**Product**
A palm-sized camera quadcopter with propeller guards, flown by remote control.

**Who it is for**
Beginners who fly at home and want to film it. They hit walls, land upside down and lose interest if a crash ends the day.

**Volume and cost**
- 200,000 a year.
- Factory cost at most US$9 for the craft with its battery and card, without transmitter and charger.

**Size and mass**
- At most 145 x 145 x 45 mm, ready to fly.
- At most 60 g, all included.

**Flight**
- 6 minutes a charge, reckoned at an average draw of 14 W.
- Lift at full throttle: 1.2 N, or 0.3 N from each rotor.
- Control on 2.4 GHz to 30 m in the open.
- The pilot can tell nose from tail across a dim room.

**Camera**
- VGA video on a microSD card (15 x 11 x 1 mm), changed without opening the craft.

**Abuse**
- No broken part after a 1 m drop on a hard floor.
- The propellers touch neither a flat wall nor a flat floor when the craft lies upside down.
- Owners unplug by pulling on the wires. A 10 N pull must not reach a solder joint.
- Used dry, indoors or in calm weather.

**Must fit**
- Our USB charger: one 3.7 V lithium cell, through a two-pole polarised connector of 2.0 mm pitch, rated 2 A.

**Service**
- The owner changes the battery, and the parts that crashes break most often, without tools.

Processes and suppliers are open.

The designer's answer:

**What six minutes and 60 g ask for**

Six minutes at 14 W is 1.4 Wh, or 378 mAh at 3.7 V. I take a 380 mAh pouch cell of 38 x 20 x 7.5 mm and 10.7 g. Four motors of 5 g add 20 g. With shells, boards and guard I estimate 53 g, so each rotor carries 13 g (0.13 N) in hover and must give 0.3 N at full throttle. A 1 m drop brings 0.053 x 9.81 x 1 = 0.52 J.

**Propellers inside 145 mm**

A larger propeller hovers on less power, roughly as one over its diameter. With 8 mm between tips, 3.2 mm from tip to guard and a 1.2 mm rim, a 65 mm propeller makes the craft 73 + 73.8 = 146.8 mm long, which is too much. One of 46 mm needs 56/46, or 22% more power. I choose 56 mm, with the motors 64 mm apart along the craft and 66 mm across. Over the guard that gives 128.8 x 130.8 mm.

**Drive: brushed and direct**

Brushless motors would last longer, but each needs six transistors where a brushed one needs a single switch. The US$9 aim rules them out. Gearing would add a gear pair and a shaft at every corner, to turn a propeller that has little room to grow. So an 8.5 x 20 mm coreless motor turns each propeller directly.

In hover, 0.13 N through a 56 mm disc takes about 0.6 W ideally, and about 1.1 W with small blades at 55%. At 17,000 rpm that is 0.6 mN·m, against 0.8 rated. Full throttle takes an estimated 1.6 mN·m, which is the motor's peak, so it is for seconds only. Two bronze bushes, 12.5 mm between centres, carry the 1 mm shaft.

Each diagonal has one hand of propeller, so the torques cancel. Pips on the anticlockwise propellers and under their two arms show which goes where.

**A body stacked under the propellers**

Side by side, the 20 mm cell and the camera board, 17.3 mm across at its card socket, would need a hull of about 39 mm. Stacked, the hull is 25.6 mm wide, or 33 mm over the cheeks at the joint, and blocks less of the downwash. From below come the camera board, a tray, the cell and the flight board, under a canopy that ends 31 mm above the floor.

The cell slides in from the tail. A hatch would need another moulding and a latch. Two foam wedges under the flight board press the cell on its tray: the gap is 3.2 mm and the foam 4.5 mm, squeezed by 29%.

**Motors held between two shells**

The upper shell has a turret over each motor. Thrust pushes the can up against the turret's lip, so no glue or screw carries it. Crush ribs at 8.44 mm on the 8.5 mm can stop it turning. Ledges in the lower shell's pods lie 0.1 mm below it and catch it in a hard landing.

The arms are channels with 1 mm walls. At the root, 0.3 N x 28 mm = 8.4 N·mm on about 5.6 mm³ is 1.5 MPa, which is little for ABS. Crashes matter more than flight here. So only two screws hold the shells, at the body, and each arm closes with two clips whose barbs have sloping backs. A hard knock opens the arm and a press closes it. Six pegs locate the joint.

**A guard that comes off**

Moulded in one with the upper shell, the guard would save four snaps, but a broken spoke would then cost the owner the shell. I make it a separate piece in nylon, which bends and returns. Its four collars of 10.7 mm bore go over the 10.4 mm turrets, and two 0.3 mm barbs in each click into windows. The barbs' backs slope too, so a hand can pull the guard off.

Four bumpers reach 39.4 mm above the floor and the propeller hubs 38 mm. Upside down, the craft therefore rests on the bumpers.

**One plug for charging, another for flight**

The charger fixes the cell's plug. Using it in the craft too, as connector and switch, would save a part. Hover draws 4 x 0.7 + 0.2 = 3 A, above the connector's 2 A, and full throttle 7.4 A. The cell can give 25 x 0.38 = 9.5 A. Such contacts can overheat beside a lithium cell, so it needs a second polarised plug, for flight, crimped like the first and rated above 7.4 A.

The craft's lead passes a clamp with two screws before it leaves the tail. Each 1.5 mm wire is squeezed to 1.15 mm there, so that a pull stops short of the board.

**Boards, lights and wires**

The flight board, 30 x 22 mm, carries controller, gyro, receiver and four motor switches. It watches the current and cuts the motors if a rotor is blocked. The aerial is a wire of about 30 mm, a quarter wave at 2.4 GHz. The camera board holds the recorder and a push-push card socket, which opens through the right side of the hull. A VGA lens unit looks through the nose.

Each arm carries two motor leads and two fine lamp wires. The twisted leads, 1.2 mm across, are pinched in 1.1 mm slots, so they stay put while the shells close. Blue lamps and orange propellers mark the nose, red lamps and black propellers the tail.

**Processes at 200,000 a year**

- Shells, tray and clamp: injection moulded ABS. The shells are lacquered. Their steps at the seam let most openings form between the mould halves. The upper shell needs four slides for its clips, the lower one two, for lens and card.
- Guard: moulded PA6, with four gates to fill the thin rim.
- Propellers: moulded PP, pushed on the shaft over ribs at 0.9 mm. One mould for each hand serves both colours.
- Feet: moulded TPE. Pads: die-cut foam.
- Boards: FR4, placed and reflowed.
- Bought: motors, lamps, lens unit, card socket, card, cell, connectors and 1.4 mm screws.

**Assembly and service**

The upper shell lies on its back. Lamps and motors are pressed in, the flight board is screwed down and the arm wires are soldered. Clamp and pads follow. In the lower shell go camera board and lens, then the tray over the board. Three wires with a loop join the two halves, and the loop lets them part again. The shells close, then come feet, guard, propellers, card and cell.

The owner pulls off the propellers first, then the guard. A new motor means opening the body and soldering.

**Check against the brief**

- Size: met, 128.8 x 130.8 x 39.4 mm against 145 x 145 x 45 mm.
- Mass: 53 g estimated against 60 g, which leaves 7 g for the flight plug, strap, end cap and larger cell; to be weighed with them.
- Six minutes at 14 W: 1.406 Wh gives 6.0 minutes, but only on the cell's full capacity, with no reserve. At 3.8 A it gives less, so I expect a miss: the cell must grow by what a discharge test at 14 W shows, at about 1 g for each 10%.
- Lift: about 0.34 N a rotor estimated against 0.3 N; to be tested.
- 2.4 GHz control to 30 m: to be tested.
- Nose and tail told apart: provided by lamps and colours; to be tested in a dim room.
- VGA and microSD: the sensor has VGA's 640 x 480 pixels; that the recorder stores them all is to be tested. The card change is met: 11 x 1 mm passes a slot of 11.6 x 1.6 mm in the hull's side.
- 1 m drop: to be tested. Only friction holds the cell, so it may slide out. A dented pouch can catch fire, so the bay's mouth needs a strap that holds the cell and opens by hand.
- Propellers clear of a wall: met at rest, with 4.4 mm from the tip. Clear of the floor: 1.4 mm from the hub, less what the guard sags under the craft's weight; to be tested. Under impact, both are to be tested.
- 10 N on the wires: to be tested on the craft's lead. Missed on the cell's own lead, which has no clamp and relies on the bought cell's joints. The cell needs an end cap that grips its wires ahead of the solder; to be tested.
- Dry use: met; the pods are open and nothing is sealed.
- Charger: one 3.7 V cell, two poles and 2.0 mm pitch match, but the brief names neither the connector's make nor its pole order. I need both from the buyer before release, as crossed poles can set a lithium cell on fire. The connector's 2 A rating is missed in flight, with 3 A in hover and 7.4 A at full throttle, the price of using one for both jobs, until the flight plug takes over; its heating is to be tested.
- No tools: met for the cell. The propellers are only pushed on, and the force to pull them off is to be tested. I expect about 15 N a collar for the guard, and about twice that while the nylon is still dry from the mould; to be tested. A motor takes a screwdriver and soldering: if the drops often bend shafts, the motors need plugs and a way in by hand.
- 200,000 a year: moulding and reflow suit it; the mould cavities are to be worked out, with 400,000 propellers of each hand.
- Cost: not costed, so US$9 isn't shown; parts, moulds and assembly must be priced first. Brushed direct drive, the plug as switch, the bay without a hatch and the stepped seam, which saves mould slides, serve it.

**Grounded by its battery**

The flight plug, strap, end cap and larger cell aren't in the model that follows. All four hold up its release: the first three against fire, the last because its size sets the bay. They add cost and weight.

design.py (build123d, millimetres) builds the pieces and their assembly, and ends with product, the parts list, where each made piece names the folder of its shop programs. Its other words: bodies: what moves as one, the first standing still; joins: how the copies of a body hold; joints: a tree, each at 0 in the pose drawn; holds_by: the pair that keeps a setting, or hand, or load; cables: drawn only; order: each copy with the way it comes from, and how far; show: about six seconds of the product at work; comes_out: pulls right out; yearly: how many are made in a year; spec: the ratings, loads, sizes and flows of such a product; drives: what moves each axis; balances: it walks, flies, swims or balances. Part 1 of 2:

FILE: design.py
"""Palm-sized camera quadcopter with a one-piece propeller guard. The nose points to -x."""

import functools
import math
from bisect import bisect
from itertools import accumulate

from build123d import *


# ---- Rotors
MOTOR_X, MOTOR_Y = 32, 33
CORNERS = {"front left": (-1, -1), "front right": (-1, 1), "rear right": (1, 1), "rear left": (1, -1)}
BLADE_ANGLES = {"front left": -45, "front right": 42, "rear right": -45, "rear left": 44}

# ---- Coreless motor, size 8520
CAN_D, CAN_L, CAN_TOP = 8.5, 20, 31.5
CAN_FOOT = CAN_TOP - CAN_L
SEAT_L, CAN_GRIP, CAN_RELIEF, CAN_PLAY = 2.6, 0.06, 0.03, 0.1  # ribs keep the can from turning; it lies between the sleeve's lip and the pod's ledges
SHAFT_D, SHAFT_OUT = 1, 5
CAN_WALL, CAN_LID, TUBE_D, TUBE_BORE, TUBE_L, BUSH_L = 0.35, 0.5, 2.4, 1.8, 14.5, 2
MAGNET_D, MAGNET_L, COIL_D, COIL_WALL, COMMUTATOR_D, CAP_H, LEAD_APART = 6.2, 12, 7.4, 0.4, 1.6, 2.6, 2.6

# ---- Press fits: crush ribs in a relieved bore, from core pins ground to 0.02
GRIP, RELIEF, CRUSH_R = 0.1, 0.1, 0.5

# ---- Shells
WALL, DRAFT = 1, 2
SEAM_Z, ARM_SEAM_Z, SEAM_PLAY = 19, 22, 0.2
# x, half width at the seam, half width of the dome, crown z, cheek top z, nose ridge
CANOPY = [
    (-28.3, 0.9, 0.9, 20, 19.5, 0), (-27.3, 2.6, 2.6, 21.1, 20, 0.3), (-24.5, 6.2, 5.2, 23, 21.5, 0.6),
    (-21.7, 9.3, 7.4, 24.7, 22.8, 0.6), (-18, 12.2, 10, 26.5, 24.3, 0.5), (-14, 13.6, 12, 28, 25.3, 0.3),
    (-8, 15.2, 13.2, 29.6, 26, 0.1), (-2, 16.5, 13.3, 30.6, 26.6, 0), (4, 16.4, 13, 31, 26.8, 0),
    (10, 14.8, 12.5, 31.1, 26.2, 0), (14, 13.1, 11.9, 30.9, 25, 0), (19, 11.2, 10.7, 30.3, 23, 0),
    (23, 8.6, 8.6, 29.4, 22, 0), (27, 6.1, 6.1, 27.8, 21, 0), (31, 3.6, 3.6, 25.2, 20.5, 0),
    (33.4, 2, 2, 22.8, 20, 0), (34.3, 0.9, 0.9, 20.8, 19.5, 0)]
# x, half width of the hull, keel z, depth of the cheek, fullness
BELLY = [
    (-28.3, 0.9, 18, 0.5, 2.2), (-27.3, 2.6, 15.6, 1.2, 2.2), (-24.5, 6.2, 10, 3, 2.5), (-21.7, 9.3, 7.1, 4, 2.7),
    (-18, 12.2, 4.9, 5, 2.7), (-14, 12.8, 3.6, 6, 2.5), (-8, 12.8, 3.1, 7.5, 2.4), (-2, 12.8, 3.3, 8.5, 2.3),
    (4, 12.8, 3.8, 8.5, 2.4), (10, 12.7, 5, 7, 2.8), (14, 12.3, 6.8, 5.5, 4), (17, 12, 8.3, 4.5, 6), (20, 11.9, 8.8, 4, 7)]
DOME_FULLNESS, CHEEK_FULLNESS, CHEEK_BLEND, RIDGE_HALF = 2.7, 2.7, 3, 3.5
MOUTH_X, MOUTH_SLANT, TAIL_RISE = 17.5, 15, 0.5  # rear end of the cell bay, and headroom under the tail
# Along an arm from its motor: place, half width, top z, fullness, ridge, z under the strut
ARM = [
    (-38, 4.5, 27.6, 1.9, 0.3, 19.7), (-33, 4.6, 27, 1.9, 0.3, 19.7), (-28, 4.1, 26, 2, 0.3, 19.9), (-24, 3.5, 25.7, 2.1, 0.3, 20.2),
    (-19, 3.3, 25.6, 2.2, 0.3, 20.3), (-14, 3.4, 25.8, 2.2, 0.3, 20.3), (-10, 4.1, 26.7, 2.4, 0.2, 20.2),
    (-6.5, 5.3, 28.1, 2.9, 0, 20.2), (-3, 6.2, 28.1, 3.5, 0, 20.3), (0, 6.4, 27.9, 3.7, 0, 20.3),
    (4, 6, 27.4, 3.7, 0, 20.3), (8, 4.8, 26.9, 3.7, 0, 20.3), (11.5, 3.4, 26.5, 3.6, 0, 20.5),
    (13.5, 2.3, 26.1, 3.2, 0, 20.7), (14.2, 1.5, 24.8, 2.8, 0, 21)]
# Pod under a motor: z, inboard end, outboard end, half width, pinch of the ends
POD = [
    (2, -2.4, 2.4, 2.4, 0), (4.3, -3.9, 4.1, 3.7, 0), (8, -5.3, 5.7, 4.9, 0.03), (12, -6.4, 7, 5.55, 0.08),
    (15, -7.1, 7.9, 5.75, 0.13), (18, -8.6, 8.9, 5.9, 0.2), (20, -10.5, 9.7, 6, 0.26), (22.5, -13.6, 10.8, 6.1, 0.32)]
ROOT_AT, ROOT_HALF, HEAD_HALF = -34, 4.9, 8  # the step in the seam under each arm
ROOT_BLEND, SKIRT = 1.5, 4  # the blend from each arm into the canopy runs out on skirts below the seam, which are trimmed off
SLEEVE_R, SLEEVE_Z, TIE, COLLAR_Z = 5.3, 23.2, 3.2, 27.5
TURRET_D, TURRET_TOP, TURRET_HOLE_D = 10.4, CAN_TOP + WALL, 6  # the sleeve goes on inside the guard's collar, and ends in a lip over the can
CATCH_Z, CATCH_W = 29.2, 2.9  # two windows in it take the collar's barbs
NIBS_AT, NIB_T, NIB_GAP, NIB_HALF, NIB_DROP = (-14, -22), 1.2, 1.1, 2.05, 0.5  # pinch the motor's leads and locate the strut
LED_AT, LED_D, LED_GRIP, LED_SEAT_Z = 8.3, 3, 0.07, 24.7  # T-1 lamp
LED_FLANGE_D, LED_FLANGE_T, LED_H, LED_PITCH, LED_LEG = 3.8, 1, 4.2, 2.54, 1.4
SCOOP = [(4, 3.9), (8, 2.9), (11.6, 1)]  # recess round the LED: place, half width
WINDOW_FROM, WINDOW_TO, WINDOW_Z = -2, 3.2, 14.5
NICHE_AT, NICHE_W, NICHE_FROM, NICHE_Z = -7.4, 2, 2.25, 20.6  # the arm's clips catch under the roofs of these openings
CLIP_W, CLIP_T, CLIP_BARB, CLIP_TIP_Z, CLIP_BACK = 1.5, 1.1, 0.35, 19.3, 40  # the barb's back slopes, so that a crash parts the arm unbroken
EYE_X, EYE_Y, EYE_L, EYE_W, EYE_ANGLE = -14, 8.4, 4, 1.8, 20
STRAKES = [((-7, 13.3), (1.5, 13.9), (8.5, 12.2)), ((-6.5, 14.4), (1.5, 15.4), (9, 13.7))]  # in plan, on each cheek
STRAKE_R = 0.6
PEG_D, PEG_H, PEG_PLAY, PEG_AT, NOSE_PEGS = 1.5, 1.8, 0.1, 12.1, [(-18.8, -9.3), (-18.8, 9.3)]  # pegs that locate the shells
RIB = 0.9
LEDGE_R, GUIDE_ANGLES, GUIDE_TOP, GUIDE_PLAY = 2.8, (-135, 0, 135), 21.6, 0.1  # ribs that carry and steady the motor

# ---- Screws for plastics, 1.4 mm
SCREW_D, SCREW_L, PILOT_D, CLEAR_D, HEAD_D, BOSS_D = 1.4, 4, 1.1, 1.6, 2.7, 3
PILOT_L, TRAY_SCREW_L = SCREW_L - 0.3, 5
SHELL_SCREWS = [(1, -13.4), (1, 13.4)]

# ---- Cell, a 752038 pouch
CELL_L, CELL_W, CELL_T, CELL_X, CELL_Z, CELL_PLAY = 38, 20, 7.5, -16, 11.7, 0.15
CELL_END_L, CELL_END_T = 4, 4.5  # taped end with the protection board
TRAY_T, TRAY_W, TRAY_WALL_T, TRAY_WALL_H, RAMP_FROM, RAMP_TO, RAMP_W, RAMP_DROP = 1, 18.8, 1.2, 6.8, 12, 16.3, 13, 2
TRAY_X, TRAY_Z = CELL_X - CELL_PLAY - TRAY_WALL_T, CELL_Z - TRAY_T
BAY_LEDGE_Y, BAY_LEDGES = 7.8, [(-12, -1), (-12, 1), (0, -1), (11, -1), (11, 1)]  # ribs under the tray: x, side
PAD_L, PAD_W, PAD_H, PAD_FLAT, PAD_NOSE, PAD_R, PADS_X = 9, 6, 4.5, 4.5, 2, 0.5, (-14, 2.8)  # near the flight board's rests, clear of its gyro
PAD_OUTLINE = [(0, 0), (0, -PAD_H), (PAD_FLAT, -PAD_H), (PAD_L, -PAD_NOSE), (PAD_L, 0)]

# ---- Power plug and socket, Molex 51005 and 51006 pattern
POLE_PITCH, PLUG_L, PLUG_W, PLUG_T, SOCKET_L = 2, 7.5, 5, 3.2, 12
SOCKET_PLACE = Pos(41.3, 1.8, 21.6) * Rot(0, 0, -102)
PLUG_PLACE = Pos(30, 6, 14.5) * Rot(0, 0, 90)  # low beside the tail

# ---- Boards
BOARD_T = 0.8
FLIGHT_L, FLIGHT_W, FLIGHT_Z, FLIGHT_CORNER = 30, 22, 22.4, 2
FLIGHT_SCREWS, FLIGHT_PLAY = [(-11, 5.5), (11, -5.5)], 0.4
FLIGHT_PIN, FLIGHT_POST, POST_D, PIN_D, PIN_HOLE_D = (-11.2, -6.4), (13, 8.8), 2.2, 1.1, 1.25  # rests on the other diagonal; the pin lets the board in one way only
CAMERA_FROM, CAMERA_TO, CAMERA_W, CAMERA_Z, CAMERA_CORNER = -17.5, 10, 14.8, 8.1, 1
CAMERA_TAB_W, CAMERA_TAB_Y = 15.6, 9.9  # under the mouth of the card's socket
CAMERA_SCREWS = [(-10.3, -4), (-10.3, 4)]
LENS_D, LENS_Z, LENS_SEAT_X = 5, 13.8, -22.1
HOLDER_L, HOLDER_W, HOLDER_H, HOLDER_Y = 15.95, 13.85, 1.68, 1.25  # the card's socket, Hirose DM3AT
CARD_L, CARD_W, CARD_T, CARD_X, CARD_END_Y = 15, 11, 0.7, 0.4, HOLDER_Y + 9.7  # microSD, latched in that socket
CARD_RIDGE_L, CARD_RIDGE_T, CARD_PLAY, NAIL_W, NAIL_H = 1.2, 1, 0.3, 9, 3.4
CARD_Z = CAMERA_Z + BOARD_T + 0.4
LENS_BASE, LENS_BASE_L, LENS_L = 6, 3, 2.8
RIBBON_X = -15.2
# Solder pads. Each corner of the flight board has its motor's and its lamp's underneath.
EDGE_PAD_Y, MOTOR_PADS_X, LAMP_PADS_X = 9.55, (8.8, 6.8), (12, 10.6)  # plus, minus
POWER_PADS, AERIAL_PAD = [(13.2, 1.3), (13.2, -1.4)], (-9.7, -5.3)
LINK_PADS = [(-13.5, -5), (-13.5, -6.4), (-13.5, -7.8)]  # plus, trigger, minus: to the camera
CAMERA_PADS = [(-13.2, -5.9), (-14.7, -5.9), (-16.2, -5.9)]
LINK_LOOP_Y, LINK_LOOP_Z, LINK_LOOP_R = 6.5, 19.5, 2
LEAD_NOTCH, LEAD_NOTCH_W, LEAD_NOTCH_H = Pos(24.5, 7, SEAM_Z + TAIL_RISE) * Rot(0, 0, 40), 3.2, 3.6
CLAMP_PLACE, CLAMP_PITCH, CLAMP_T, CLAMP_GAP, SADDLE_W = LEAD_NOTCH * Pos(-6, 0, 3.9), 6.4, 1, 1.15, 1.2  # the lead is squeezed by a quarter
LEAD_TWIST, LEAD_LOOP, CELL_LEAD_Y = Pos(29.7, 10.1, 21.5) * Rot(0, 0, 18), Pos(35.5, 10.2, 21.2) * Rot(0, 0, -15), -2
MOTOR_WIRE, LAMP_WIRE, LINK_WIRE, POWER_WIRE = 0.6, 0.25, 0.5, 1.5

# ---- Guard
LOBE_R, WAIST_R, RIM_T, RIM_H, RIM_Z, RIM_DRAFT = 32.4, 4, 1.2, 3, 33.6, 1
COLLAR_D, COLLAR_BORE = 12, 10.7
COLLAR_TOP, COLLAR_HOLE_D, NOTCH_ARC = 33.3, 8, 44
BARB, BARB_ARC, BARB_BACK = 0.3, 18, 25  # under each notch; the back's angle from the axis lets a hand pull the guard off
COLLAR_RIB_AT = 36  # degrees to each side of a barb
# Spoke: along, across, z of its middle, width, height
SPOKE = [(5.3, 1.4, 29.9, 1.8, 2.3), (11.5, 1.2, 30.2, 1.6, 2), (18, 0.3, 30.6, 1.4, 1.8), (25, -1.3, 31.1, 1.3, 1.7), (31.6, -3.5, 31.7, 1.2, 1.8)]
GUSSET_TOP, GUSSET_FOOT, GUSSET_Z = 5.6, 2.4, 30.7
BUMPER = [(-5.8, 0), (-4.2, 2), (-2, 2), (-1.2, 2.8), (3.4, 2.8), (5.6, 0)]  # outline above the rim
LIP_L, LIP_OUT, LIP_H = 12, 0.8, 1.4
WEB_OUT, WEB_T, PIP_D = 1.4, 1.2, 1.6

# ---- Propeller
HUB_D, HUB_Z, HUB_TOP, BLADE_Z = 3.8, CAN_TOP + 1, 38, 36
HUB_VENT = 0.6  # the hole in the hub's top
# Blade: radius, width in plan, rise from trailing to leading edge, thickness
BLADE = [(0.8, 3, 1.6, 1), (4, 4.9, 2, 0.9), (9, 6.9, 2.2, 0.85), (16, 7.8, 1.9, 0.85), (22, 7.3, 1.5, 0.85), (26, 5.9, 1, 0.8), (27.9, 4.6, 0.7, 0.8)]
# Aerofoil: distance from the edge, share of the thickness between edge and crest. The crest stays thick enough to fill out to the tip
TAIL, CREST, NOSE = [(0, 0), (0.7, 0.52), (1.4, 0.88)], 0.55, [(1.1, 0.88), (0.5, 0.65), (0.15, 0.33), (0, 0)]
BLADE_EDGE, CAMBER = 0.25, 0.04
MARK_AT, MARK_D, MARK_H = 5.5, 1.8, 0.15  # a round pip tells the anticlockwise hand
ARM_MARK_AT = -18  # and the same under the two arms that take it

# ---- Foot
FOOT_D, FOOT_TIP_D, FOOT_H = 4.4, 3.4, POD[0][0]
POD_FLOOR, STEM_D, STEM_HEAD_D, STEM_HEAD_H = 1.2, 2, 2.7, 1.4  # its stem's head snaps through the pod's floor

MOTORS = [Pos(sx * MOTOR_X, sy * MOTOR_Y) for sx, sy in CORNERS.values()]
ARMS = [motor * Rot(0, 0, math.degrees(math.atan2(sy, sx))) for motor, (sx, sy) in zip(MOTORS, CORNERS.values())]
UP = (Align.CENTER, Align.CENTER, Align.MIN)
DOWN = (Align.CENTER, Align.CENTER, Align.MAX)


def lean(height, angle=DRAFT):
    return height * math.tan(math.radians(angle))


def row_at(rows, x):
    """The row at x, on smooth curves through the table's columns that never overshoot."""
    rates = [[(v - u) / (b[0] - a[0]) for u, v in zip(a, b)] for a, b in zip(rows, rows[1:])]
    slopes = [rates[0], *([2 * p * q / (p + q) if p * q > 0 else 0 for p, q in zip(a, b)] for a, b in zip(rates, rates[1:])), rates[-1]]
    k = min(max(bisect([r[0] for r in rows], x) - 1, 0), len(rows) - 2)
    h = rows[k + 1][0] - rows[k][0]
    t = (x - rows[k][0]) / h
    return [(1 + 2 * t) * (1 - t) ** 2 * a + t * (1 - t) ** 2 * h * p + t * t * (3 - 2 * t) * b + t * t * (t - 1) * h * q
            for a, b, p, q in zip(rows[k], rows[k + 1], slopes[k], slopes[k + 1])]


def wall_at(rows, x, column, wall):
    """How much a size of the table shrinks behind a wall that slopes along x."""
    return wall * math.hypot(1, (row_at(rows, x + 0.3)[column] - row_at(rows, x - 0.3)[column]) / 0.6)


def stations(start, end, count):
    """Places from start to end that lie closer toward both ends."""
    return [start + (end - start) * (0.4 * k / count + 0.3 * (1 - math.cos(math.pi * k / count))) for k in range(count + 1)]


def ovals(x, seam, main, cheek=None, ridge=0):
    """Points across x on a curve that stands on the seam (or hangs from it, if its height is negative), and its lean there.
    main and cheek are (half width, height, fullness) of two ovals that blend into each other."""
    side, half = math.copysign(1, main[1]), max(main[0], cheek[0] if cheek else 0)
    slope, line = min(lean(1, 1.5 * DRAFT), 0.2 * half / abs(main[1])), []
    for k in range(241):
        t = math.atan2(abs(main[1]) * math.sin(k * math.pi / 240), half * math.cos(k * math.pi / 240))
        c, s = math.cos(t), abs(math.sin(t))
        reach = [((abs(c) / a) ** n + (s / abs(b)) ** n) ** (-1 / n) for a, b, n in ([main, cheek] if cheek else [main])]
        blend = CHEEK_BLEND * s * s * min(1, half / 12) ** 2 + 1e-9
        r = max(reach) + (max(0, blend - abs(reach[0] - reach[1])) ** 2 / (4 * blend) if cheek else 0)
        y, z = r * c * (1 - slope * r * s / half), r * s
        line.append(Vector(x, y, seam + side * (z + ridge * max(0, 1 - abs(y) / min(RIDGE_HALF, 0.8 * half)) ** 1.5)))
    return line, Vector(0, slope, -side)


def arch(curve, over, count):
    """The closed section under such a curve, run on past the seam by over."""
    line, right = curve
    left = Vector(0, -right.Y, right.Z)
    line = [line[0] + right * over, *line, line[-1] + left * over]
    run = [0, *accumulate((b - a).length for a, b in zip(line, line[1:]))]
    spots = [(bisect(run, s := run[-1] * k / count) - 1, s) for k in range(1, count)]
    points = [line[0], *(line[i] + (line[i + 1] - line[i]) * ((s - run[i]) / (run[i + 1] - run[i])) for i, s in spots), line[-1]]
    ways = [way.normalized() * (run[-1] / count) for way in (-right, left)]
    return Wire([Edge.make_spline(points, ways, parameters=list(range(count + 1)), scale=False), Edge.make_line(line[-1], line[0])])


def canopy_curve(x, wall=0):
    _, half, dome, crown, cheek, ridge = row_at(CANOPY, x)
    less = [wall_at(CANOPY, x, column, wall) for column in range(5)]
    main = (min(dome - less[2], half - less[1]), crown - SEAM_Z - less[3], DOME_FULLNESS)
    return ovals(x, SEAM_Z, main, (half - less[1], max(cheek - SEAM_Z - less[4], 0.3), CHEEK_FULLNESS), ridge)


def canopy(wall=0):
    """Dome and cheeks above the seam; with a wall, the room inside."""
    return Solid.make_loft([arch(canopy_curve(x, wall), *((1, 36) if wall else (SKIRT, 44))) for x in stations(CANOPY[0][0] + 2.2 * wall, CANOPY[-1][0] - 1.8 * wall, 28)])


def belly(wall=0):
    """The hull under the seam, with its walls run up to the arms; with a wall, the room inside."""
    sections = []
    for x in stations(BELLY[0][0] + 2 * wall, BELLY[-1][0] - 0.5 + wall / 2, 26):
        _, hull, keel, cheek, fullness = row_at(BELLY, x)
        half = max(row_at(CANOPY, x)[1] - wall_at(CANOPY, x, 1, wall), (BELLY[-1][1] - wall) * (x > 0))
        main = (min(hull - wall_at(BELLY, x, 1, wall), half), keel + wall_at(BELLY, x, 2, wall) - SEAM_Z, fullness)
        sections.append(arch(ovals(x, SEAM_Z, main, (half, max(cheek - wall, 0.3), 2)), ARM_SEAM_Z - SEAM_Z + 0.5 + wall / 2, 36))
    return Solid.make_loft(sections)


def arm(wall=0):
    """An arm with its pod head, and its skirt; with a wall, the wire channel."""
    sections = []
    for x in stations(ARM[0][0] + wall, PEG_AT - 1.5 if wall else ARM[-1][0], 30):
        _, half, top, fullness, ridge, _ = row_at(ARM, x)
        high = min(top, COLLAR_Z) - wall_at(ARM, x, 2, wall) if wall else top
        main = (half - wall_at(ARM, x, 1, wall), high - ARM_SEAM_Z, fullness)
        curve = ovals(x, ARM_SEAM_Z, main, None, ridge * (not wall))
        sections.append(arch(curve, 1, 18) if wall else arch(curve, ARM_SEAM_Z - SEAM_Z + SKIRT - 0.3, 36))
    return Solid.make_loft(sections)


def strut(wall=0):
    """The shallow cover under an arm; with a wall, its groove."""
    sections = []
    for x in stations(ROOT_AT - 1 - wall, -9 if wall else ARM[-1][0], 24):
        _, half, *_, under = row_at(ARM, x)
        main = (half - 1.1 * wall_at(ARM, x, 1, wall), under + wall - ARM_SEAM_Z, 3)
        sections.append(arch(ovals(x, ARM_SEAM_Z, main), 0.7 + wall / 2, 14))
    return Solid.make_loft(sections)


def pod(wall=0):
    """The tapered pod under a motor; with a wall, the room inside."""
    sections = []
    for z in stations(POD[0][0] + POD_FLOOR * wall, POD[-1][0] + wall / 2, 14):
        _, inboard, outboard, half, pinch = row_at(POD, z)
        ends = (-inboard - wall_at(POD, z, 1, wall), outboard - wall_at(POD, z, 2, wall))
        turns = [(math.cos(k * math.pi / 12), math.sin(k * math.pi / 12)) for k in range(24)]
        points = [(c * ends[c > 0], s * (half - wall_at(POD, z, 3, wall)) * (1 - pinch * c * c), z) for c, s in turns]
        sections.append(Wire([Edge.make_spline(points, periodic=True, parameters=list(range(25)))]))
    return Solid.make_loft(sections)


def strake(plan):
    """A slim spindle, half sunk in the cheek."""
    path, rings = Edge.make_three_point_arc(*plan), []
    for k, size in enumerate((0.35, 0.75, 0.95, 1, 1, 0.9, 0.35)):
        spot = path @ (k / 6)
        on = min(canopy_curve(spot.X)[0], key=lambda p: abs(p.Y - spot.Y))
        rings.append(Wire.make_circle(STRAKE_R * size, Plane(on - Vector(0, 0.15, 0.25), x_dir=(0, -1, -1), z_dir=(1, 0, 0))))
    return Solid.make_loft(rings)


def post(diameter, start, end, angle=1):
    """A round boss or hole that is the given size at z = start and widens toward z = end."""
    plane = Plane((0, 0, start), z_dir=(0, 0, end - start))
    return Solid.make_cone(diameter / 2, diameter / 2 + lean(abs(end - start), angle), abs(end - start), plane)


@functools.cache
def blind_hole(diameter, depth):
    """What a core pin leaves: from z = 0 upward, with a lead-in."""
    with BuildPart() as hole:
        with BuildSketch(Plane.XZ):
            r = diameter / 2
            Polygon((0, -0.3), (r + 0.15, -0.3), (r + 0.15, 0.05), (r, 0.3), (r, min(depth, 2.6)), (r - 0.05, depth + 0.01), (0, depth + 0.01), align=None)
        revolve(axis=Axis.Z)
    return hole.part


@functools.cache
def ribbed_bore(diameter, depth, lead, ribs, grip=GRIP, relief=RELIEF):
    """What a fluted core pin leaves, from z = 0 upward: ribs that grip a part of this diameter, behind a lead-in."""
    r, bead = diameter / 2, min(diameter / 4, CRUSH_R)
    with BuildPart() as bore:
        Cone(r + relief + lean(depth, 1), r + relief, depth, align=UP)
        with Locations((0, 0, lead)):
            with PolarLocations(r - grip / 2 + bead, ribs):
                Cylinder(bead, depth - lead, align=UP, mode=Mode.SUBTRACT)
                Cone(bead - lean(lead, 1), bead, lead, align=DOWN, mode=Mode.SUBTRACT)
        with BuildSketch(Plane.XZ):
            Polygon((0, -0.3), (r + 2 * RELIEF, -0.3), (r + 2 * RELIEF, 0.05), (r - grip, lead), (0, lead), align=None)
        revolve(axis=Axis.Z)
    return bore.part


def rib(length, width, top):
    """A rib of the lower shell that is the given size at its top and widens down to the floor."""
    return Solid.make_loft([Pos(0, 0, z) * Wire.make_rect(length + 2 * lean(top - z, 0.7), width + 2 * lean(top - z, 0.7)) for z in (top, 0)], ruled=True)


def sectors(profile, arc):
    """Two opposite sectors of a ring with this (radius, z) profile, toward +y and -y."""
    with BuildPart() as sector:
        with BuildSketch(Plane.XZ):
            Polygon(*profile, align=None)
        revolve(axis=Axis.Z, revolution_arc=arc)
    return [Rot(0, 0, turn - arc / 2) * sector.part for turn in (90, 270)]


def across_arm(profile, at, width, angle=0):
    """A (y, z) profile, drawn along an arm on both its sides. It has this width at its foot, and widens upward by the angle."""
    low, high = min(z for _, z in profile), max(z for _, z in profile)
    with BuildPart() as prism:
        with BuildSketch(Plane.YZ.offset(at)):
            Polygon(*profile, align=None)
        extrude(amount=width / 2 + lean(high - low + 1, angle), both=True)
        if angle:
            with BuildSketch(Plane.XZ):
                half = [(width / 2 + lean(z - low, angle), z) for z in (low - 1, high + 1)]
                Polygon(*[(at + x, z) for x, z in half], *[(at - x, z) for x, z in reversed(half)], align=None)
            extrude(amount=HEAD_HALF, both=True, mode=Mode.INTERSECT)
    return [prism.part, prism.part.mirror(Plane.XZ)]


@functools.cache
def catches():
    """What two fingers of the core leave in a turret: the windows for the collar's barbs"""
    r, foot, inner = TURRET_D / 2 + 0.08, SLEEVE_Z - 0.5, CAN_D / 2 - 0.5
    with BuildPart() as fingers:
        add(sectors([(inner - 0.1, foot), (r + 0.3, foot), (r + 0.27, LED_SEAT_Z - 0.1), (r + 0.05, LED_SEAT_Z - 0.1), (r, CATCH_Z), (inner, CATCH_Z)], 60))
        with BuildSketch(Plane.XY.offset(foot)):
            Rectangle(CATCH_W, 2 * HEAD_HALF)
        extrude(amount=CATCH_Z - foot + 1, taper=1, mode=Mode.INTERSECT)
    return fingers.part


def clip_groove(reach):
    """The (y, z) profile of the groove above a clip's barb, in which the niche's roof lies"""
    root, tip = NICHE_FROM - 0.05, NICHE_FROM + CLIP_BARB
    back = lambda y: NICHE_Z - lean(y - NICHE_FROM, CLIP_BACK)
    return [(root, back(root)), (tip, back(tip)), (reach, back(tip)), (reach, ARM_SEAM_Z), (root, ARM_SEAM_Z)]


def clips():
    """Two hooks that hang from an arm's roof into its pod"""
    tip = NICHE_FROM + CLIP_BARB
    groove = clip_groove(tip)
    profile = [(tip - CLIP_T, CLIP_TIP_Z), (tip - 0.2, CLIP_TIP_Z), (tip, CLIP_TIP_Z + 0.35), groove[1], groove[0], groove[4], groove[3],
               (tip + 0.07, COLLAR_Z), (tip - CLIP_T - 0.1, COLLAR_Z)]
    return across_arm(profile, NICHE_AT, CLIP_W, 0.7)


def nibs():
    """Pairs of ribs across the wire channel; they reach down into the strut's groove"""
    gap, foot = NIB_GAP / 2, ARM_SEAM_Z - NIB_DROP
    profile = [(gap + 0.4, foot), (NIB_HALF - 0.25, foot), (NIB_HALF, ARM_SEAM_Z), (NIB_HALF + 1, ARM_SEAM_Z), (NIB_HALF + 1.1, COLLAR_Z), (gap - 0.07, COLLAR_Z), (gap, ARM_SEAM_Z + 0.2)]
    return [nib for at in NIBS_AT for nib in across_arm(profile, at, NIB_T, 0.7)]


def flight_outline(play=0):
    x, y, corner = FLIGHT_L / 2 + play, FLIGHT_W / 2 + play, FLIGHT_CORNER + lean(2 * play, 16)
    return [(x, y - corner), (x - corner, y), (corner - x, y), (-x, y - corner), (-x, corner - y), (corner - x, -y), (x - corner, -y), (x, corner - y)]


def camera_outline():
    y, tab, corner = CAMERA_W / 2, CAMERA_TAB_W / 2, CAMERA_CORNER
    return [(CAMERA_TO, y - corner), (tab, y + corner / 2), (tab, CAMERA_TAB_Y), (-tab, CAMERA_TAB_Y), (-tab, y + corner / 2), (-tab - corner / 2, y),
            (CAMERA_FROM + corner, y), (CAMERA_FROM, y - corner), (CAMERA_FROM, corner - y), (CAMERA_FROM + corner, -y), (CAMERA_TO - corner, -y), (CAMERA_TO, corner - y)]


def clamp_screws():
    return [CLAMP_PLACE * Pos(0, side * CLAMP_PITCH / 2) for side in (1, -1)]


def below_seam(play=0):
    """All that lies under the seam of the shells: flat round the body, and a step higher under each arm and the tail."""
    root, tip = ROOT_HALF + play, ARM[-1][0] + 2
    with BuildPart() as block:
        with Locations((0, 0, SEAM_Z)):
            Box(200, 200, SEAM_Z + 20, align=DOWN)
        with BuildSketch(Plane.XY.offset(SEAM_Z)):
            with Locations(*ARMS):
                Polygon((ROOT_AT, -root), (-20, -root), (-12, -HEAD_HALF), (tip, -HEAD_HALF), (tip, HEAD_HALF), (-12, HEAD_HALF), (-20, root), (ROOT_AT, root), align=None)
        extrude(amount=ARM_SEAM_Z - SEAM_Z, taper=3)
        with BuildSketch(Plane.XZ):
            end, top = CANOPY[-1][0] + 2, SEAM_Z + TAIL_RISE
            Polygon((MOUTH_X + 1, SEAM_Z), (end, SEAM_Z), (end - 1, top), (MOUTH_X + 3, top), align=None)
        extrude(amount=BELLY[-1][1], both=True)
    return block.part


@functools.cache
def upper_skin():
    """The outside of the upper shell, as a solid."""
    with BuildPart() as head:
        add(arm())
        add(post(COLLAR_D + 0.3, COLLAR_Z, COLLAR_TOP, 10), mode=Mode.SUBTRACT)  # spot face for the guard's collar
        with BuildSketch(Plane.XY.offset(LED_SEAT_Z + WALL)) as scoop:
            Polygon(*[(x, -half) for x, half in SCOOP], *reversed(SCOOP), align=None)
            fillet(scoop.vertices().filter_by_position(Axis.X, LED_AT - 1, PEG_AT), 0.9)
        extrude(amount=COLLAR_Z + 0.5 - LED_SEAT_Z - WALL, taper=-20, mode=Mode.SUBTRACT)
        with BuildSketch(Plane.XZ):  # the collar's seat and the turret over the motor
            seat, r = COLLAR_D / 2 - 0.05, TURRET_D / 2
            Polygon((0, SLEEVE_Z), (seat + lean(COLLAR_Z - SLEEVE_Z), SLEEVE_Z), (seat, COLLAR_Z), (r + lean(TURRET_TOP - COLLAR_Z, 0.8), COLLAR_Z),
                    (r, TURRET_TOP - 0.5), (r - 0.35, TURRET_TOP), (TURRET_HOLE_D / 2 + 0.1, TURRET_TOP), (TURRET_HOLE_D / 2, CAN_TOP - 0.2), (0, CAN_TOP - 0.2), align=None)
        revolve(axis=Axis.Z)
    strakes = [strake(plan) for plan in STRAKES]
    with BuildPart() as skin:
        add(canopy())
        add([place * head.part for place in ARMS])
        fillet([edge for edge in skin.edges(Select.NEW) if edge.bounding_box().size.Z > WALL], ROOT_BLEND)
        split(bisect_by=Plane.XY.offset(SEAM_Z - 0.5))
        add(strakes + [s.mirror(Plane.XZ) for s in strakes])
        with BuildSketch(Plane.XY.offset(FLIGHT_Z)):
            for side in (1, -1):
                with Locations((EYE_X, side * EYE_Y)):
                    Ellipse(EYE_L / 2, EYE_W / 2, rotation=side * EYE_ANGLE)
        extrude(amount=10, mode=Mode.SUBTRACT)
    return skin.part


@functools.cache
def upper_room():
    """The room in the upper shell, round its sleeves and bosses"""
    with BuildPart() as channel:
        add(arm(WALL))
        add(post(2 * SLEEVE_R, SLEEVE_Z, COLLAR_TOP, 10), mode=Mode.SUBTRACT)
        with BuildSketch(Plane.XZ):  # ties from the sleeve to the walls, and the LED's seat
            Polygon((-TIE - 0.2, COLLAR_TOP), (-TIE, SLEEVE_Z), (TIE, SLEEVE_Z), (TIE + 0.1, LED_SEAT_Z), (PEG_AT, LED_SEAT_Z), (PEG_AT, COLLAR_TOP), align=None)
        extrude(amount=HEAD_HALF, both=True, mode=Mode.SUBTRACT)
        add(nibs() + clips(), mode=Mode.SUBTRACT)
        add(Pos(0, 0, SLEEVE_Z) * Rot(0, 0, 22.5) * ribbed_bore(CAN_D, CAN_TOP - SLEEVE_Z, CAN_TOP - SLEEVE_Z - SEAT_L, 8, CAN_GRIP, CAN_RELIEF))
        add(Pos(LED_AT, 0, LED_SEAT_Z) * ribbed_bore(LED_D, WALL, 0.3, 6, LED_GRIP))
    with BuildPart() as room:
        add(canopy(WALL))
        add([place * channel.part for place in ARMS])
        add([place * catches() for place in MOTORS])
        deck = FLIGHT_Z + BOARD_T
        with BuildSketch(Plane.XY.offset(deck + FLIGHT_PLAY)):  # room round the flight board's corners
            Polygon(*flight_outline(FLIGHT_PLAY), align=None)
        extrude(amount=ARM_SEAM_Z - deck - 2 * FLIGHT_PLAY)
        bosses = [(*at, deck) for at in FLIGHT_SCREWS] + [(*at, SEAM_Z) for at in SHELL_SCREWS] + [tuple(place.position) for place in clamp_screws()]
        add([Pos(x, y) * post(BOSS_D, z, COLLAR_TOP) for x, y, z in bosses], mode=Mode.SUBTRACT)
        add([Pos(*at) * post(PEG_D + 2 * WALL, SEAM_Z, COLLAR_TOP) for at in NOSE_PEGS], mode=Mode.SUBTRACT)
        add([Pos(*at) * post(POST_D, deck, COLLAR_TOP) for at in (FLIGHT_PIN, FLIGHT_POST)], mode=Mode.SUBTRACT)
        add(Pos(*FLIGHT_PIN) * post(PIN_D - 0.05, FLIGHT_Z + 0.1, deck, 2), mode=Mode.SUBTRACT)
        with BuildSketch(Plane(CLAMP_PLACE * Pos(0, 0, CLAMP_GAP))):  # the saddle that the clamp presses the lead on
            Rectangle(SADDLE_W, CLAMP_PITCH - 2)
        extrude(amount=8, taper=-0.7, mode=Mode.SUBTRACT)
        with Locations(*[(x, y + math.copysign(BOSS_D / 2, y), SEAM_Z) for x, y in SHELL_SCREWS]):
            Box(2, BOSS_D, 8, align=UP, mode=Mode.SUBTRACT)  # ties each side boss to the cheek
        add([Pos(*at) * blind_hole(PILOT_D, PILOT_L) for at in bosses])
        with BuildSketch(Plane(LEAD_NOTCH.position, x_dir=LEAD_NOTCH.y_axis.direction, z_dir=LEAD_NOTCH.x_axis.direction)):  # the power lead's way out
            half = LEAD_NOTCH_W / 2
            Polygon((-half - 0.5, -0.4), (half + 0.5, -0.4), (half, 0.3), (half, LEAD_NOTCH_H), (-half, LEAD_NOTCH_H), (-half, 0.3), align=None)
        extrude(amount=3, both=True)
    return room.part


def peg_places():
    return [place * Pos(PEG_AT, 0, ARM_SEAM_Z) for place in ARMS] + [Pos(*at, SEAM_Z) for at in NOSE_PEGS]


def peg_holes():
    return [place * blind_hole(PEG_D + PEG_PLAY, PEG_H + 0.3) for place in peg_places()]


def hangers():
    """All of the upper shell that hangs under the seam: the ends of the clips and nibs."""
    ends = [part.split(Plane.XY.offset(ARM_SEAM_Z), keep=Keep.BOTTOM) for part in clips() + nibs()]
    return [place * end for place in ARMS for end in ends]


def make_upper_shell():
    """Canopy, cheeks, four arms and their pod heads with the motors' turrets."""
    skin, room, under, below = upper_skin(), upper_room(), below_seam(SEAM_PLAY), hangers()
    with BuildPart() as shell:
        add(skin)
        add(under, mode=Mode.SUBTRACT)
        add(room, mode=Mode.SUBTRACT)
        add(peg_holes(), mode=Mode.SUBTRACT)
        add(below)
    return shell.part


def porch(wall=0):
    """The flat-faced bulge on the right of the belly that holds the card's socket; with a wall, the room inside"""
    out = CARD_PLAY + RIB - wall
    with BuildPart() as bulge:
        with BuildSketch(Plane.XY.offset(CAMERA_Z - out)):
            with Locations((0, CAMERA_TAB_Y + out - 0.15)):
                RectangleRounded(CAMERA_TAB_W + 2 * out, 7, out + 0.1, align=(Align.CENTER, Align.MAX))
        extrude(amount=6 + out, taper=-1.5 * DRAFT)
    return bulge.part


@functools.cache
def lower_skin():
    """The outside of the lower shell, as a solid."""
    with BuildPart() as leg:
        add(strut())
        add(pod())
        add(Pos(0, 0, FOOT_H) * blind_hole(STEM_D + 0.05, POD_FLOOR + 0.3), mode=Mode.SUBTRACT)
        with Locations(*[(NICHE_AT, side * (NICHE_FROM + 2), NICHE_Z) for side in (1, -1)]):
            Box(NICHE_W, 4, 8, align=DOWN, mode=Mode.SUBTRACT)
    with BuildPart() as skin:
        add(belly())
        with BuildSketch(Plane.XZ):  # mouth of the cell bay
            Polygon((MOUTH_X - lean(SEAM_Z, MOUTH_SLANT), 0), (30, 0), (30, 25), (MOUTH_X + lean(25 - SEAM_Z, MOUTH_SLANT), 25), align=None)
        extrude(amount=CELL_W, both=True, mode=Mode.SUBTRACT)
        add(porch())
        add([place * leg.part for place in ARMS])
        under = row_at(ARM, ARM_MARK_AT)[-1]
        add([place * Pos(ARM_MARK_AT, 0) * post(MARK_D, under - MARK_H, under + 0.5, 10) for place, (sx, sy) in zip(ARMS, CORNERS.values()) if sx != sy])
        add([Pos(*at) * post(HEAD_D + 0.4, SEAM_Z - WALL, CAMERA_Z) for at in SHELL_SCREWS], mode=Mode.SUBTRACT)
        with Locations(*[(*at, SEAM_Z) for at in SHELL_SCREWS]):
            Cylinder(CLEAR_D / 2, 4 * WALL, mode=Mode.SUBTRACT)
    return skin.part


@functools.cache
def lower_room():
    """The room in the lower shell, round its ledges and bosses, with the pods' windows"""
    with BuildPart() as well:
        add(pod(WALL))
        add([Rot(0, 0, a) * Pos(LEDGE_R + 3, 0) * rib(6, RIB, GUIDE_TOP) for a in GUIDE_ANGLES], mode=Mode.SUBTRACT)
        with BuildSketch(Plane.XZ):  # the can's pocket, with its lead-in
            r, mouth = CAN_D / 2 + GUIDE_PLAY, GUIDE_TOP - 1
            Polygon((0, CAN_FOOT - CAN_PLAY), (r, CAN_FOOT - CAN_PLAY), (r + lean(mouth - CAN_FOOT, 0.7), mouth), (r + 0.6, ARM_SEAM_Z), (0, ARM_SEAM_Z), align=None)
        revolve(axis=Axis.Z)
        add(lamp_rest(), mode=Mode.SUBTRACT)
        add(strut(WALL))
        with BuildSketch(Plane.XZ) as window:
            Polygon((WINDOW_FROM, WINDOW_Z), (WINDOW_TO, WINDOW_Z), (WINDOW_TO + 0.8, ARM_SEAM_Z + 1.5), (WINDOW_FROM - 0.4, ARM_SEAM_Z + 1.5), align=None)
            fillet(window.vertices().group_by(Axis.Y)[0], 1)
        extrude(amount=HEAD_HALF - 1, both=True)
        with Locations((NICHE_AT, 0, CLIP_TIP_Z - 0.2)):  # room for the clips to spring in
            Box(NICHE_W, 2 * NICHE_FROM + 3, 4, align=UP)
        ledge = [(NICHE_FROM, WINDOW_Z), (HEAD_HALF, WINDOW_Z), (HEAD_HALF, ARM_SEAM_Z + 2), (NICHE_FROM + 0.9, ARM_SEAM_Z + 2), (NICHE_FROM + 0.5, ARM_SEAM_Z), (NICHE_FROM, NICHE_Z + 0.6)]
        add(across_arm(ledge, NICHE_AT, NICHE_W), mode=Mode.SUBTRACT)  # the niches' roofs, with a lead-in
    with BuildPart() as room:
        add(belly(WALL))
        add(porch(RIB))
        add([Pos(x, side * (BAY_LEDGE_Y + 4)) * rib(RIB, 8, TRAY_Z) for x, side in BAY_LEDGES], mode=Mode.SUBTRACT)
        add([Pos(TRAY_X - RIB / 2 - CELL_PLAY, side * (BAY_LEDGE_Y + 4)) * rib(RIB, 8, CELL_Z + TRAY_WALL_H) for side in (1, -1)], mode=Mode.SUBTRACT)  # back the tray's wall
        add([Pos(*at) * post(HEAD_D + 0.4 + 2 * RIB, SEAM_Z, 0) for at in SHELL_SCREWS], mode=Mode.SUBTRACT)
        add([Pos(*at) * post(BOSS_D, CAMERA_Z, 0) for at in CAMERA_SCREWS], mode=Mode.SUBTRACT)
        add(Pos(LENS_SEAT_X - 4.08, 0) * rib(8, LENS_D + 2 * RIB, LENS_Z - 0.2), mode=Mode.SUBTRACT)  # the lens's cradle, open above
        add([Pos(LENS_SEAT_X, side * LENS_BASE / 3) * rib(LENS_BASE_L, RIB, LENS_Z - LENS_BASE / 2) for side in (1, -1)], mode=Mode.SUBTRACT)  # and the shelf that levels it
        add([Pos(*at) * post(BOSS_D - 0.4, SEAM_Z, 0) for at in NOSE_PEGS], mode=Mode.SUBTRACT)
        add([Pos(*at, CAMERA_Z) * Rot(180, 0, 0) * blind_hole(PILOT_D, PILOT_L) for at in CAMERA_SCREWS])
        add([place * well.part for place in ARMS])
    return room.part


def studs():
    """All of the lower shell that stands above the seam: pegs, and the tips of the LEDs' ribs."""
    with BuildPart() as peg:
        Cylinder(PEG_D / 2, PEG_H, align=UP)
        chamfer(peg.edges().sort_by(Axis.Z)[-1], 0.3)
    tip = lamp_rest().split(Plane.XY.offset(ARM_SEAM_Z))
    return [place * peg.part for place in peg_places()] + [place * tip for place in ARMS]


def lamp_rest():
    """The rib that stands between an LED's legs and keeps it on its seat"""
    return Pos(LED_AT + 0.7, 0) * rib(2, RIB, LED_SEAT_Z - LED_FLANGE_T - SEAM_PLAY)


def lens_bore(length=10):
    return Solid.make_cylinder((LENS_D + 0.2) / 2, length, Plane((LENS_SEAT_X + 0.5, 0, LENS_Z), z_dir=(-1, 0, 0)))


def card_slot(length=8):
    """The card's slot, widened in the middle for a fingernail"""
    with BuildPart() as slot:
        with BuildSketch(Plane.XZ.offset(-CAMERA_TAB_Y)):
            with Locations((CARD_X, CARD_Z + CARD_RIDGE_T / 2)):
                Rectangle(CARD_W + 2 * CARD_PLAY, CARD_RIDGE_T + 2 * CARD_PLAY)
                Ellipse(NAIL_W / 2, NAIL_H / 2)
        extrude(amount=-length)
    return slot.part


def make_lower_shell():
    """Belly with cell bay and camera room, four struts and their pods."""
    skin, room, under, above = lower_skin(), lower_room(), below_seam(), studs()
    with BuildPart() as shell:
        add(skin)
        add(under, mode=Mode.INTERSECT)
        add(room, mode=Mode.SUBTRACT)
        add([lens_bore(), card_slot()], mode=Mode.SUBTRACT)
        add(above)
    return shell.part


def waists():
    """Centre of each waist's curve, and the angle at which it opens."""
    along, across = (a + math.sqrt((LOBE_R + WAIST_R) ** 2 - b ** 2) for a, b in ((MOTOR_X, MOTOR_Y), (MOTOR_Y, MOTOR_X)))
    return [Rot(0, 0, angle) * Pos(across if angle % 180 else along, 0) for angle in (0, 90, 180, 270)]


def guard_outline(inset, z):
    """Four lobes and four waists, inset from the rim's outer face."""
    lobes = [Vector(sx * MOTOR_X, sy * MOTOR_Y, z) for sx, sy in ((1, 1), (-1, 1), (-1, -1), (1, -1))]
    bays = [place.position + Vector(0, 0, z) for place in waists()]
    touch = lambda lobe, bay: lobe + (bay - lobe).normalized() * (LOBE_R - inset)
    flat = lambda v: Vector(v.X, v.Y).normalized()
    edges = []
    for k, (lobe, bay) in enumerate(zip(lobes, bays)):
        edges.append(Edge.make_three_point_arc(touch(lobes[k - 1], bay), bay - flat(bay) * (WAIST_R + inset), touch(lobe, bay)))
        edges.append(Edge.make_three_point_arc(touch(lobe, bay), lobe + flat(lobe) * (LOBE_R - inset), touch(lobe, bays[(k + 1) % 4])))
    return Face(Wire(edges))


def mirrored(shapes):
    """Shapes of the rear right lobe, and their mirror images in the other three."""
    half = [*shapes, *(s.mirror(Plane.XZ) for s in shapes)]
    return [*half, *(s.mirror(Plane.YZ) for s in half)]


def barb_profile():
    """(radius, z) of a collar's barb, from the foot of its lead-in to the top of its back, which bears under the window in the turret"""
    edge, wall = TURRET_D / 2 + 0.03, COLLAR_BORE / 2 + 0.1
    back = lambda r: (r, CATCH_Z + (r - edge) / lean(1, BARB_BACK))
    tip = back(edge - BARB)
    return [(wall, COLLAR_Z + 0.1), (tip[0], tip[1] - 0.15), tip, back(wall)]


def make_guard():
    """Rim with bumpers and waist webs, eight spokes on gussets, four collars."""
    lobe, tall, rim_top = Pos(MOTOR_X, MOTOR_Y), RIM_H + max(z for _, z in BUMPER), RIM_Z + RIM_H
    spoke_angle = math.degrees(math.atan2(SPOKE[-1][1], SPOKE[-1][0]))
    with BuildPart() as collar:
        with BuildSketch(Plane.XZ):
            r, hole, bore, part_z = COLLAR_D / 2, COLLAR_HOLE_D / 2, COLLAR_BORE / 2, SPOKE[0][2]
            roof = TURRET_TOP + 0.1
            Polygon((bore + 0.06, COLLAR_Z), (r - 0.04, COLLAR_Z), (r, part_z), (r - 0.05, COLLAR_TOP - 0.3), (r - 0.35, COLLAR_TOP), (hole, COLLAR_TOP),
                    (hole + 0.05, roof), (bore, roof), align=None)
        revolve(axis=Axis.Z)
        add(sectors([(hole - 0.5, roof - 0.2), (bore + 0.01, roof - 0.2), (bore + 0.01, COLLAR_TOP), (hole - 0.5, COLLAR_TOP)], NOTCH_ARC), mode=Mode.SUBTRACT)
        add(sectors(barb_profile(), BARB_ARC))
        with Locations((0, 0, CATCH_Z - 0.7)):  # ribs centre it where it stays round as the barbs spread it
            for side in (1, -1):
                with PolarLocations(TURRET_D / 2 + 0.05 + 0.3, 2, 90 + side * COLLAR_RIB_AT):
                    Cylinder(0.3, roof - CATCH_Z + 0.7, align=UP)
    with BuildPart() as spoke:
        for x, y, z, width, height in SPOKE:
            with BuildSketch(Plane((x, y, z), x_dir=(0, 1, 0), z_dir=(1, 0, 0))):
                RectangleRounded(width, height, 0.4)
        loft()
    with BuildPart() as gusset:
        with BuildSketch(Plane.XY.offset(GUSSET_Z)):
            Circle(LOBE_R)
            Circle(LOBE_R - RIM_T, mode=Mode.SUBTRACT)
        extrude(amount=RIM_Z - GUSSET_Z)
        with BuildSketch(Plane.YZ):
            Polygon((-GUSSET_FOOT / 2, GUSSET_Z), (GUSSET_FOOT / 2, GUSSET_Z), (GUSSET_TOP / 2, RIM_Z), (-GUSSET_TOP / 2, RIM_Z), align=None)
        extrude(amount=LOBE_R + 1, mode=Mode.INTERSECT)
    with BuildPart() as lip:
        with BuildSketch(Plane.XZ):
            Polygon((LOBE_R - 0.6, RIM_Z), (LOBE_R + LIP_OUT, RIM_Z), (LOBE_R + LIP_OUT - 0.1, RIM_Z + LIP_H), (LOBE_R - 0.6, rim_top - 0.2), align=None)
        revolve(axis=Axis.Z, revolution_arc=math.degrees(LIP_L / LOBE_R))
    with BuildPart() as bumper:
        with BuildSketch(Plane.YZ.offset(LOBE_R - 3)):
            Polygon(*[(y, rim_top + z) for y, z in reversed(BUMPER)], align=None)
        extrude(amount=4)
    with BuildPart() as web:
        with BuildSketch(Plane.XY.offset(RIM_Z)):
            Circle(WAIST_R + 0.3)
            with Locations((WEB_OUT + 0.4, 0)):
                Circle(WAIST_R + 0.4, mode=Mode.SUBTRACT)
            with Locations((WEB_OUT - WAIST_R, 0)):
                Circle(PIP_D / 2)
        extrude(amount=WEB_T)
    with BuildPart() as above_rim:
        with Locations((0, 0, rim_top)):
            Box(140, 140, tall, align=UP)
        add(mirrored([lobe * Rot(0, 0, 45) * bumper.part]), mode=Mode.SUBTRACT)
    with BuildPart() as guard:
        extrude(guard_outline(0, RIM_Z), amount=tall, dir=(0, 0, 1), taper=RIM_DRAFT)
        extrude(guard_outline(RIM_T, RIM_Z), amount=tall, dir=(0, 0, 1), taper=-RIM_DRAFT, mode=Mode.SUBTRACT)
        add(above_rim.part, mode=Mode.SUBTRACT)
        add(mirrored([lobe * Rot(0, 0, 45 - math.degrees(LIP_L / LOBE_R) / 2) * lip.part]))
        add([place * web.part for place in waists()])
        add(mirrored([lobe * Rot(0, 0, turn + spoke_angle) * gusset.part for turn in (0, 90)]))
        add(mirrored([lobe * Rot(0, 0, turn) * spoke.part for turn in (0, 90)]))
        add([place * collar.part for place in MOTORS])
    return guard.part


def blade_line(radius, width, rise, thickness, hand, side=0):
    """Points across a blade, from its trailing to its leading edge: its camber line, or its upper (1) or lower (-1) face.
    hand is 1 if it turns anticlockwise seen from above."""
    steep = math.hypot(1, rise / width)
    foil = [*((s / width, share) for s, share in TAIL), (CREST, 1), *((1 - s / width, share) for s, share in NOSE)]
    half = lambda share: (BLADE_EDGE + (thickness - BLADE_EDGE) * share) * steep / 2
    return [Vector(radius, hand * (k - 0.5) * width, BLADE_Z + (k - 0.5) * rise + 4 * CAMBER * width * k * (1 - k) + side * half(share)) for k, share in foil]


def make_propeller(hand):
    """Two twisted aerofoil blades on a push-on hub that stops on the shaft's end."""
    sections = []
    for row in BLADE:
        top, under = (blade_line(*row, hand, side) for side in (1, -1))
        sections.append(Wire([Edge.make_spline(top), Edge.make_line(top[-1], under[-1]), Edge.make_spline(under[::-1]), Edge.make_line(under[0], top[0])]))
    blade = Solid.make_loft(sections)
    with BuildPart() as propeller:
        with BuildSketch(Plane.XZ):
            r, vent = HUB_D / 2, HUB_VENT / 2
            Polygon((vent, HUB_Z), (r - 0.05, HUB_Z), (r, BLADE_Z), (r - 0.04, HUB_TOP - 0.3), (r - 0.35, HUB_TOP), (vent, HUB_TOP), align=None)
        revolve(axis=Axis.Z)
        add(Pos(0, 0, HUB_Z) * ribbed_bore(SHAFT_D, CAN_TOP + SHAFT_OUT - HUB_Z, 0.5, 4), mode=Mode.SUBTRACT)
        with PolarLocations(0, 2):
            add(blade)
        if hand > 0:
            _, width, rise, thickness = row_at(BLADE, MARK_AT)
            face = Plane((MARK_AT, 0, BLADE_Z + CAMBER * width), x_dir=(1, 0, 0), z_dir=(0, -rise, width))
            with BuildSketch(face):
                Circle(MARK_D / 2 + 0.2)
            extrude(amount=thickness / 2 + MARK_H, taper=25)
    return propeller.part


def make_foot():
    """Rubber foot with a barbed stem."""
    neck = FOOT_H + POD_FLOOR
    with BuildPart() as foot:
        with BuildSketch(Plane.XZ) as section:
            Polygon((0, 0), (FOOT_TIP_D / 2, 0), (FOOT_D / 2, FOOT_H), (STEM_D / 2, FOOT_H), (STEM_D / 2, neck), (STEM_HEAD_D / 2, neck),
                    (STEM_HEAD_D / 2, neck + 0.25), (STEM_D / 2 - 0.25, neck + STEM_HEAD_H), (0, neck + STEM_HEAD_H), align=None)
            fillet(section.vertices().group_by(Axis.Y)[0].sort_by(Axis.X)[-1], 0.6)
        revolve(axis=Axis.Z)
    return foot.part


def make_flight_board():
    """Controller, gyro, receiver, four motor switches and the current sensor"""
    with BuildPart() as board:
        with BuildSketch():
            Polygon(*flight_outline(), align=None)
            with Locations(*FLIGHT_SCREWS):
                Circle(CLEAR_D / 2, mode=Mode.SUBTRACT)
            with Locations(FLIGHT_PIN):
                Circle(PIN_HOLE_D / 2, mode=Mode.SUBTRACT)
        extrude(amount=BOARD_T)
    return board.part


def make_camera_board():
    """Recorder with its program memory and card socket"""
    with BuildPart() as board:
        with BuildSketch():
            Polygon(*camera_outline(), align=None)
            with Locations(*CAMERA_SCREWS):
                Circle(CLEAR_D / 2, mode=Mode.SUBTRACT)
        extrude(amount=BOARD_T)
    return board.part


def make_pad():
    """Foam wedge that presses the cell on its tray; the ramp faces the bay's mouth. It is cut lying on its side"""
    with BuildPart() as pad:
        with BuildSketch() as side:
            Polygon(*PAD_OUTLINE, align=None)
            fillet(side.vertices(), PAD_R)
        extrude(amount=PAD_W)
    return pad.part

def tray_underside():
    """(x, z) along the underside of the tray and its ramp."""
    return [(TRAY_X, TRAY_Z), (RAMP_FROM - 0.25, TRAY_Z), (RAMP_TO - 1.4, CELL_Z - RAMP_DROP - 0.5), (RAMP_TO, CELL_Z - RAMP_DROP - 0.5)]


def tray_wells():
    """The room for the heads and shanks of the tray's screws."""
    floor = CAMERA_Z + BOARD_T + WALL
    with BuildPart() as well:
        with BuildSketch(Plane.XZ):
            r = HEAD_D / 2 + 0.2
            Polygon((0, floor - WALL), (CLEAR_D / 2, floor - WALL), (CLEAR_D / 2, floor), (r, floor), (r + 0.03, CELL_Z - 0.3), (r + 0.33, CELL_Z), (0, CELL_Z), align=None)
        revolve(axis=Axis.Z)
    return [Pos(*at) * well.part for at in CAMERA_SCREWS]


def make_cell_tray():
    """Smooth floor and front wall of the cell's bay, with a ramp at its mouth; it covers the camera board"""
    wall, top, wells = TRAY_X + TRAY_WALL_T, CELL_Z + TRAY_WALL_H, tray_wells()
    with BuildPart() as tray:
        with BuildSketch(Plane.XZ) as side:
            Polygon(*tray_underside(), (RAMP_TO, CELL_Z - RAMP_DROP), (RAMP_FROM, CELL_Z), (wall + 0.1, CELL_Z), (wall, top), (TRAY_X + 0.1, top), align=None)
            fillet([v for v in side.vertices() if v.Y == CELL_Z], 0.6)
        extrude(amount=TRAY_W / 2, both=True)
        with BuildSketch(Plane.XY.offset(CAMERA_Z)):  # the ramp narrows to suit the hull
            half = [(TRAY_X - 1, TRAY_W / 2 + 0.04), (RAMP_FROM, TRAY_W / 2 + 0.04), (RAMP_TO + 1, RAMP_W / 2)]
            Polygon(*[(x, -y) for x, y in half], *reversed(half), align=None)
        extrude(amount=top - CAMERA_Z + 1, taper=1, mode=Mode.INTERSECT)
        add([Pos(*at) * post(HEAD_D + 0.4 + 2 * WALL, CAMERA_Z + BOARD_T, TRAY_Z, DRAFT) for at in CAMERA_SCREWS])
        add(wells, mode=Mode.SUBTRACT)
    return tray.part


def make_lead_clamp():
    """Bar that two screws draw against the power lead"""
    with BuildPart() as bar:
        with BuildSketch():
            SlotCenterToCenter(CLAMP_PITCH, BOSS_D + 0.4, rotation=90)
        extrude(amount=CLAMP_T, taper=DRAFT)
        chamfer(bar.faces().sort_by(Axis.Z)[-1].edges(), 0.2)
        with GridLocations(0, CLAMP_PITCH, 1, 2):
            Hole(CLEAR_D / 2)
    return bar.part


def make_motor_can():
    """Iron can with the central tube. All parts of the motor have their origin in the middle of its top face."""
    with BuildPart() as can:
        with BuildSketch(Plane.XZ) as section:
            r, inside = CAN_D / 2, CAN_D / 2 - CAN_WALL
            Polygon((TUBE_BORE / 2, 0), (TUBE_BORE / 2, -TUBE_L), (TUBE_D / 2, -TUBE_L), (TUBE_D / 2, -CAN_LID), (inside, -CAN_LID), (inside, -CAN_L), (r, -CAN_L), (r, 0), align=None)
            fillet(section.vertices().group_by(Axis.Y)[-1].sort_by(Axis.X)[-1], 0.3)
        revolve(axis=Axis.Z)
    return can.part


def make_motor_magnet():
    with BuildPart() as magnet:
        with Locations((0, 0, -TUBE_L)):
            Cylinder(MAGNET_D / 2, MAGNET_L, align=UP)
        Hole(TUBE_D / 2)
    return magnet.part


def make_motor_bush():
    with BuildPart() as bush:
        Cylinder(TUBE_BORE / 2, BUSH_L, align=DOWN)
        Hole(SHAFT_D / 2 + 0.015)
    return bush.part


def make_motor_cap():
    """End cap with its brush room, two lead holes and four crimp notches"""
    r = CAN_D / 2 - CAN_WALL
    with BuildPart() as cap:
        with Locations((0, 0, -CAN_L)):
            Cylinder(r, CAP_H, align=UP)
            with PolarLocations(r, 4, 45):
                Box(1, 1.2, 0.5, align=UP, mode=Mode.SUBTRACT)
            with GridLocations(0, LEAD_APART, 1, 2):
                Cylinder(MOTOR_WIRE / 2 + 0.05, CAP_H, align=UP, mode=Mode.SUBTRACT)
        with Locations((0, 0, 0.8 - CAN_L)):
            Cylinder(r - 1, CAP_H, align=UP, mode=Mode.SUBTRACT)
        with Locations((0, 0, 1.5 - CAN_L)):
            for side in (1, -1):  # brushes
                with Locations((side * (COMMUTATOR_D / 2 + 0.1), side * 1.3)):
                    Box(0.15, 4, 0.6, align=UP)
    return cap.part


def make_motor_shaft():
    with BuildPart() as shaft:
        with Locations((0, 0, SHAFT_OUT)):
            Cylinder(SHAFT_D / 2, SHAFT_OUT + CAN_L - 0.85, align=DOWN)
        chamfer(shaft.edges().sort_by(Axis.Z)[-1], 0.15)
    return shaft.part


def make_motor_winding():
    """Hollow copper winding on its commutator"""
    with BuildPart() as winding:
        with BuildSketch(Plane.XZ):
            r, foot, disc, floor = COIL_D / 2, 1.2 - CAN_L, CAP_H + 0.4 - CAN_L, -TUBE_L - 0.1
            Polygon((SHAFT_D / 2, foot), (COMMUTATOR_D / 2, foot), (COMMUTATOR_D / 2, disc), (r - 0.5, disc), (r, disc + 0.8), (r, -2 * CAN_LID), (r - COIL_WALL, -2 * CAN_LID),
                    (r - COIL_WALL, disc + 1), (COMMUTATOR_D / 2, disc + 1), (COMMUTATOR_D / 2, floor), (SHAFT_D / 2, floor), align=None)
        revolve(axis=Axis.Z)
    return winding.part


def make_led():
    """T-1 lamp with cropped legs; z = 0 is the top of its flange."""
    with BuildPart() as led:
        Cylinder(LED_D / 2, LED_H, align=UP)
        fillet(led.edges().sort_by(Axis.Z)[-1], LED_D / 2 - 0.1)
        Cylinder(LED_FLANGE_D / 2, LED_FLANGE_T, align=DOWN)
        with GridLocations(0, LED_PITCH, 1, 2):
            Box(0.5, 0.5, LED_FLANGE_T + LED_LEG, align=DOWN)
    return led.part


def make_screw(length=SCREW_L):
    with BuildPart() as screw:
        Cylinder(HEAD_D / 2, 1.15, align=UP)
        fillet(screw.edges().sort_by(Axis.Z)[-1], 0.5)
        with Locations((0, 0, 1.15)):
            with PolarLocations(0, 2, angular_range=180):
                Box(1.4, 0.35, 0.6, align=DOWN, mode=Mode.SUBTRACT)
        Cylinder(SCREW_D / 2, length - 1.1, align=DOWN)
        with Locations((0, 0, 1.1 - length)):
            Cone(0.15, SCREW_D / 2, 1.1, align=DOWN)
    return screw.part


def make_cell():
    """Lithium polymer pouch, along +x from its front end"""
    pouch = CELL_L - CELL_END_L
    with BuildPart() as cell:
        Box(pouch, CELL_W, CELL_T, align=(Align.MIN, Align.CENTER, Align.MIN))
        fillet(cell.edges(), 1.3)
        with BuildSketch(Plane.YZ.offset(pouch - 1)):
            with Locations((0, CELL_T / 2)):
                RectangleRounded(CELL_W - 3, CELL_END_T, 1.3)
        extrude(amount=CELL_END_L + 1)
    return cell.part


def make_cell_plug():
    """The wires enter at x = 0"""
    with BuildPart() as plug:
        Box(PLUG_L, PLUG_W, PLUG_T, align=(Align.MIN, Align.CENTER, Align.CENTER))
        with Locations((0, 0, PLUG_T / 2)):
            Box(PLUG_L - 1, 1, 0.8, align=(Align.MIN, Align.CENTER, Align.CENTER))  # key
        with BuildSketch(Plane.YZ.offset(PLUG_L)):
            with GridLocations(POLE_PITCH, 0, 2, 1):
                Rectangle(0.8, 0.8)
        extrude(amount=-4, mode=Mode.SUBTRACT)
    return plug.part
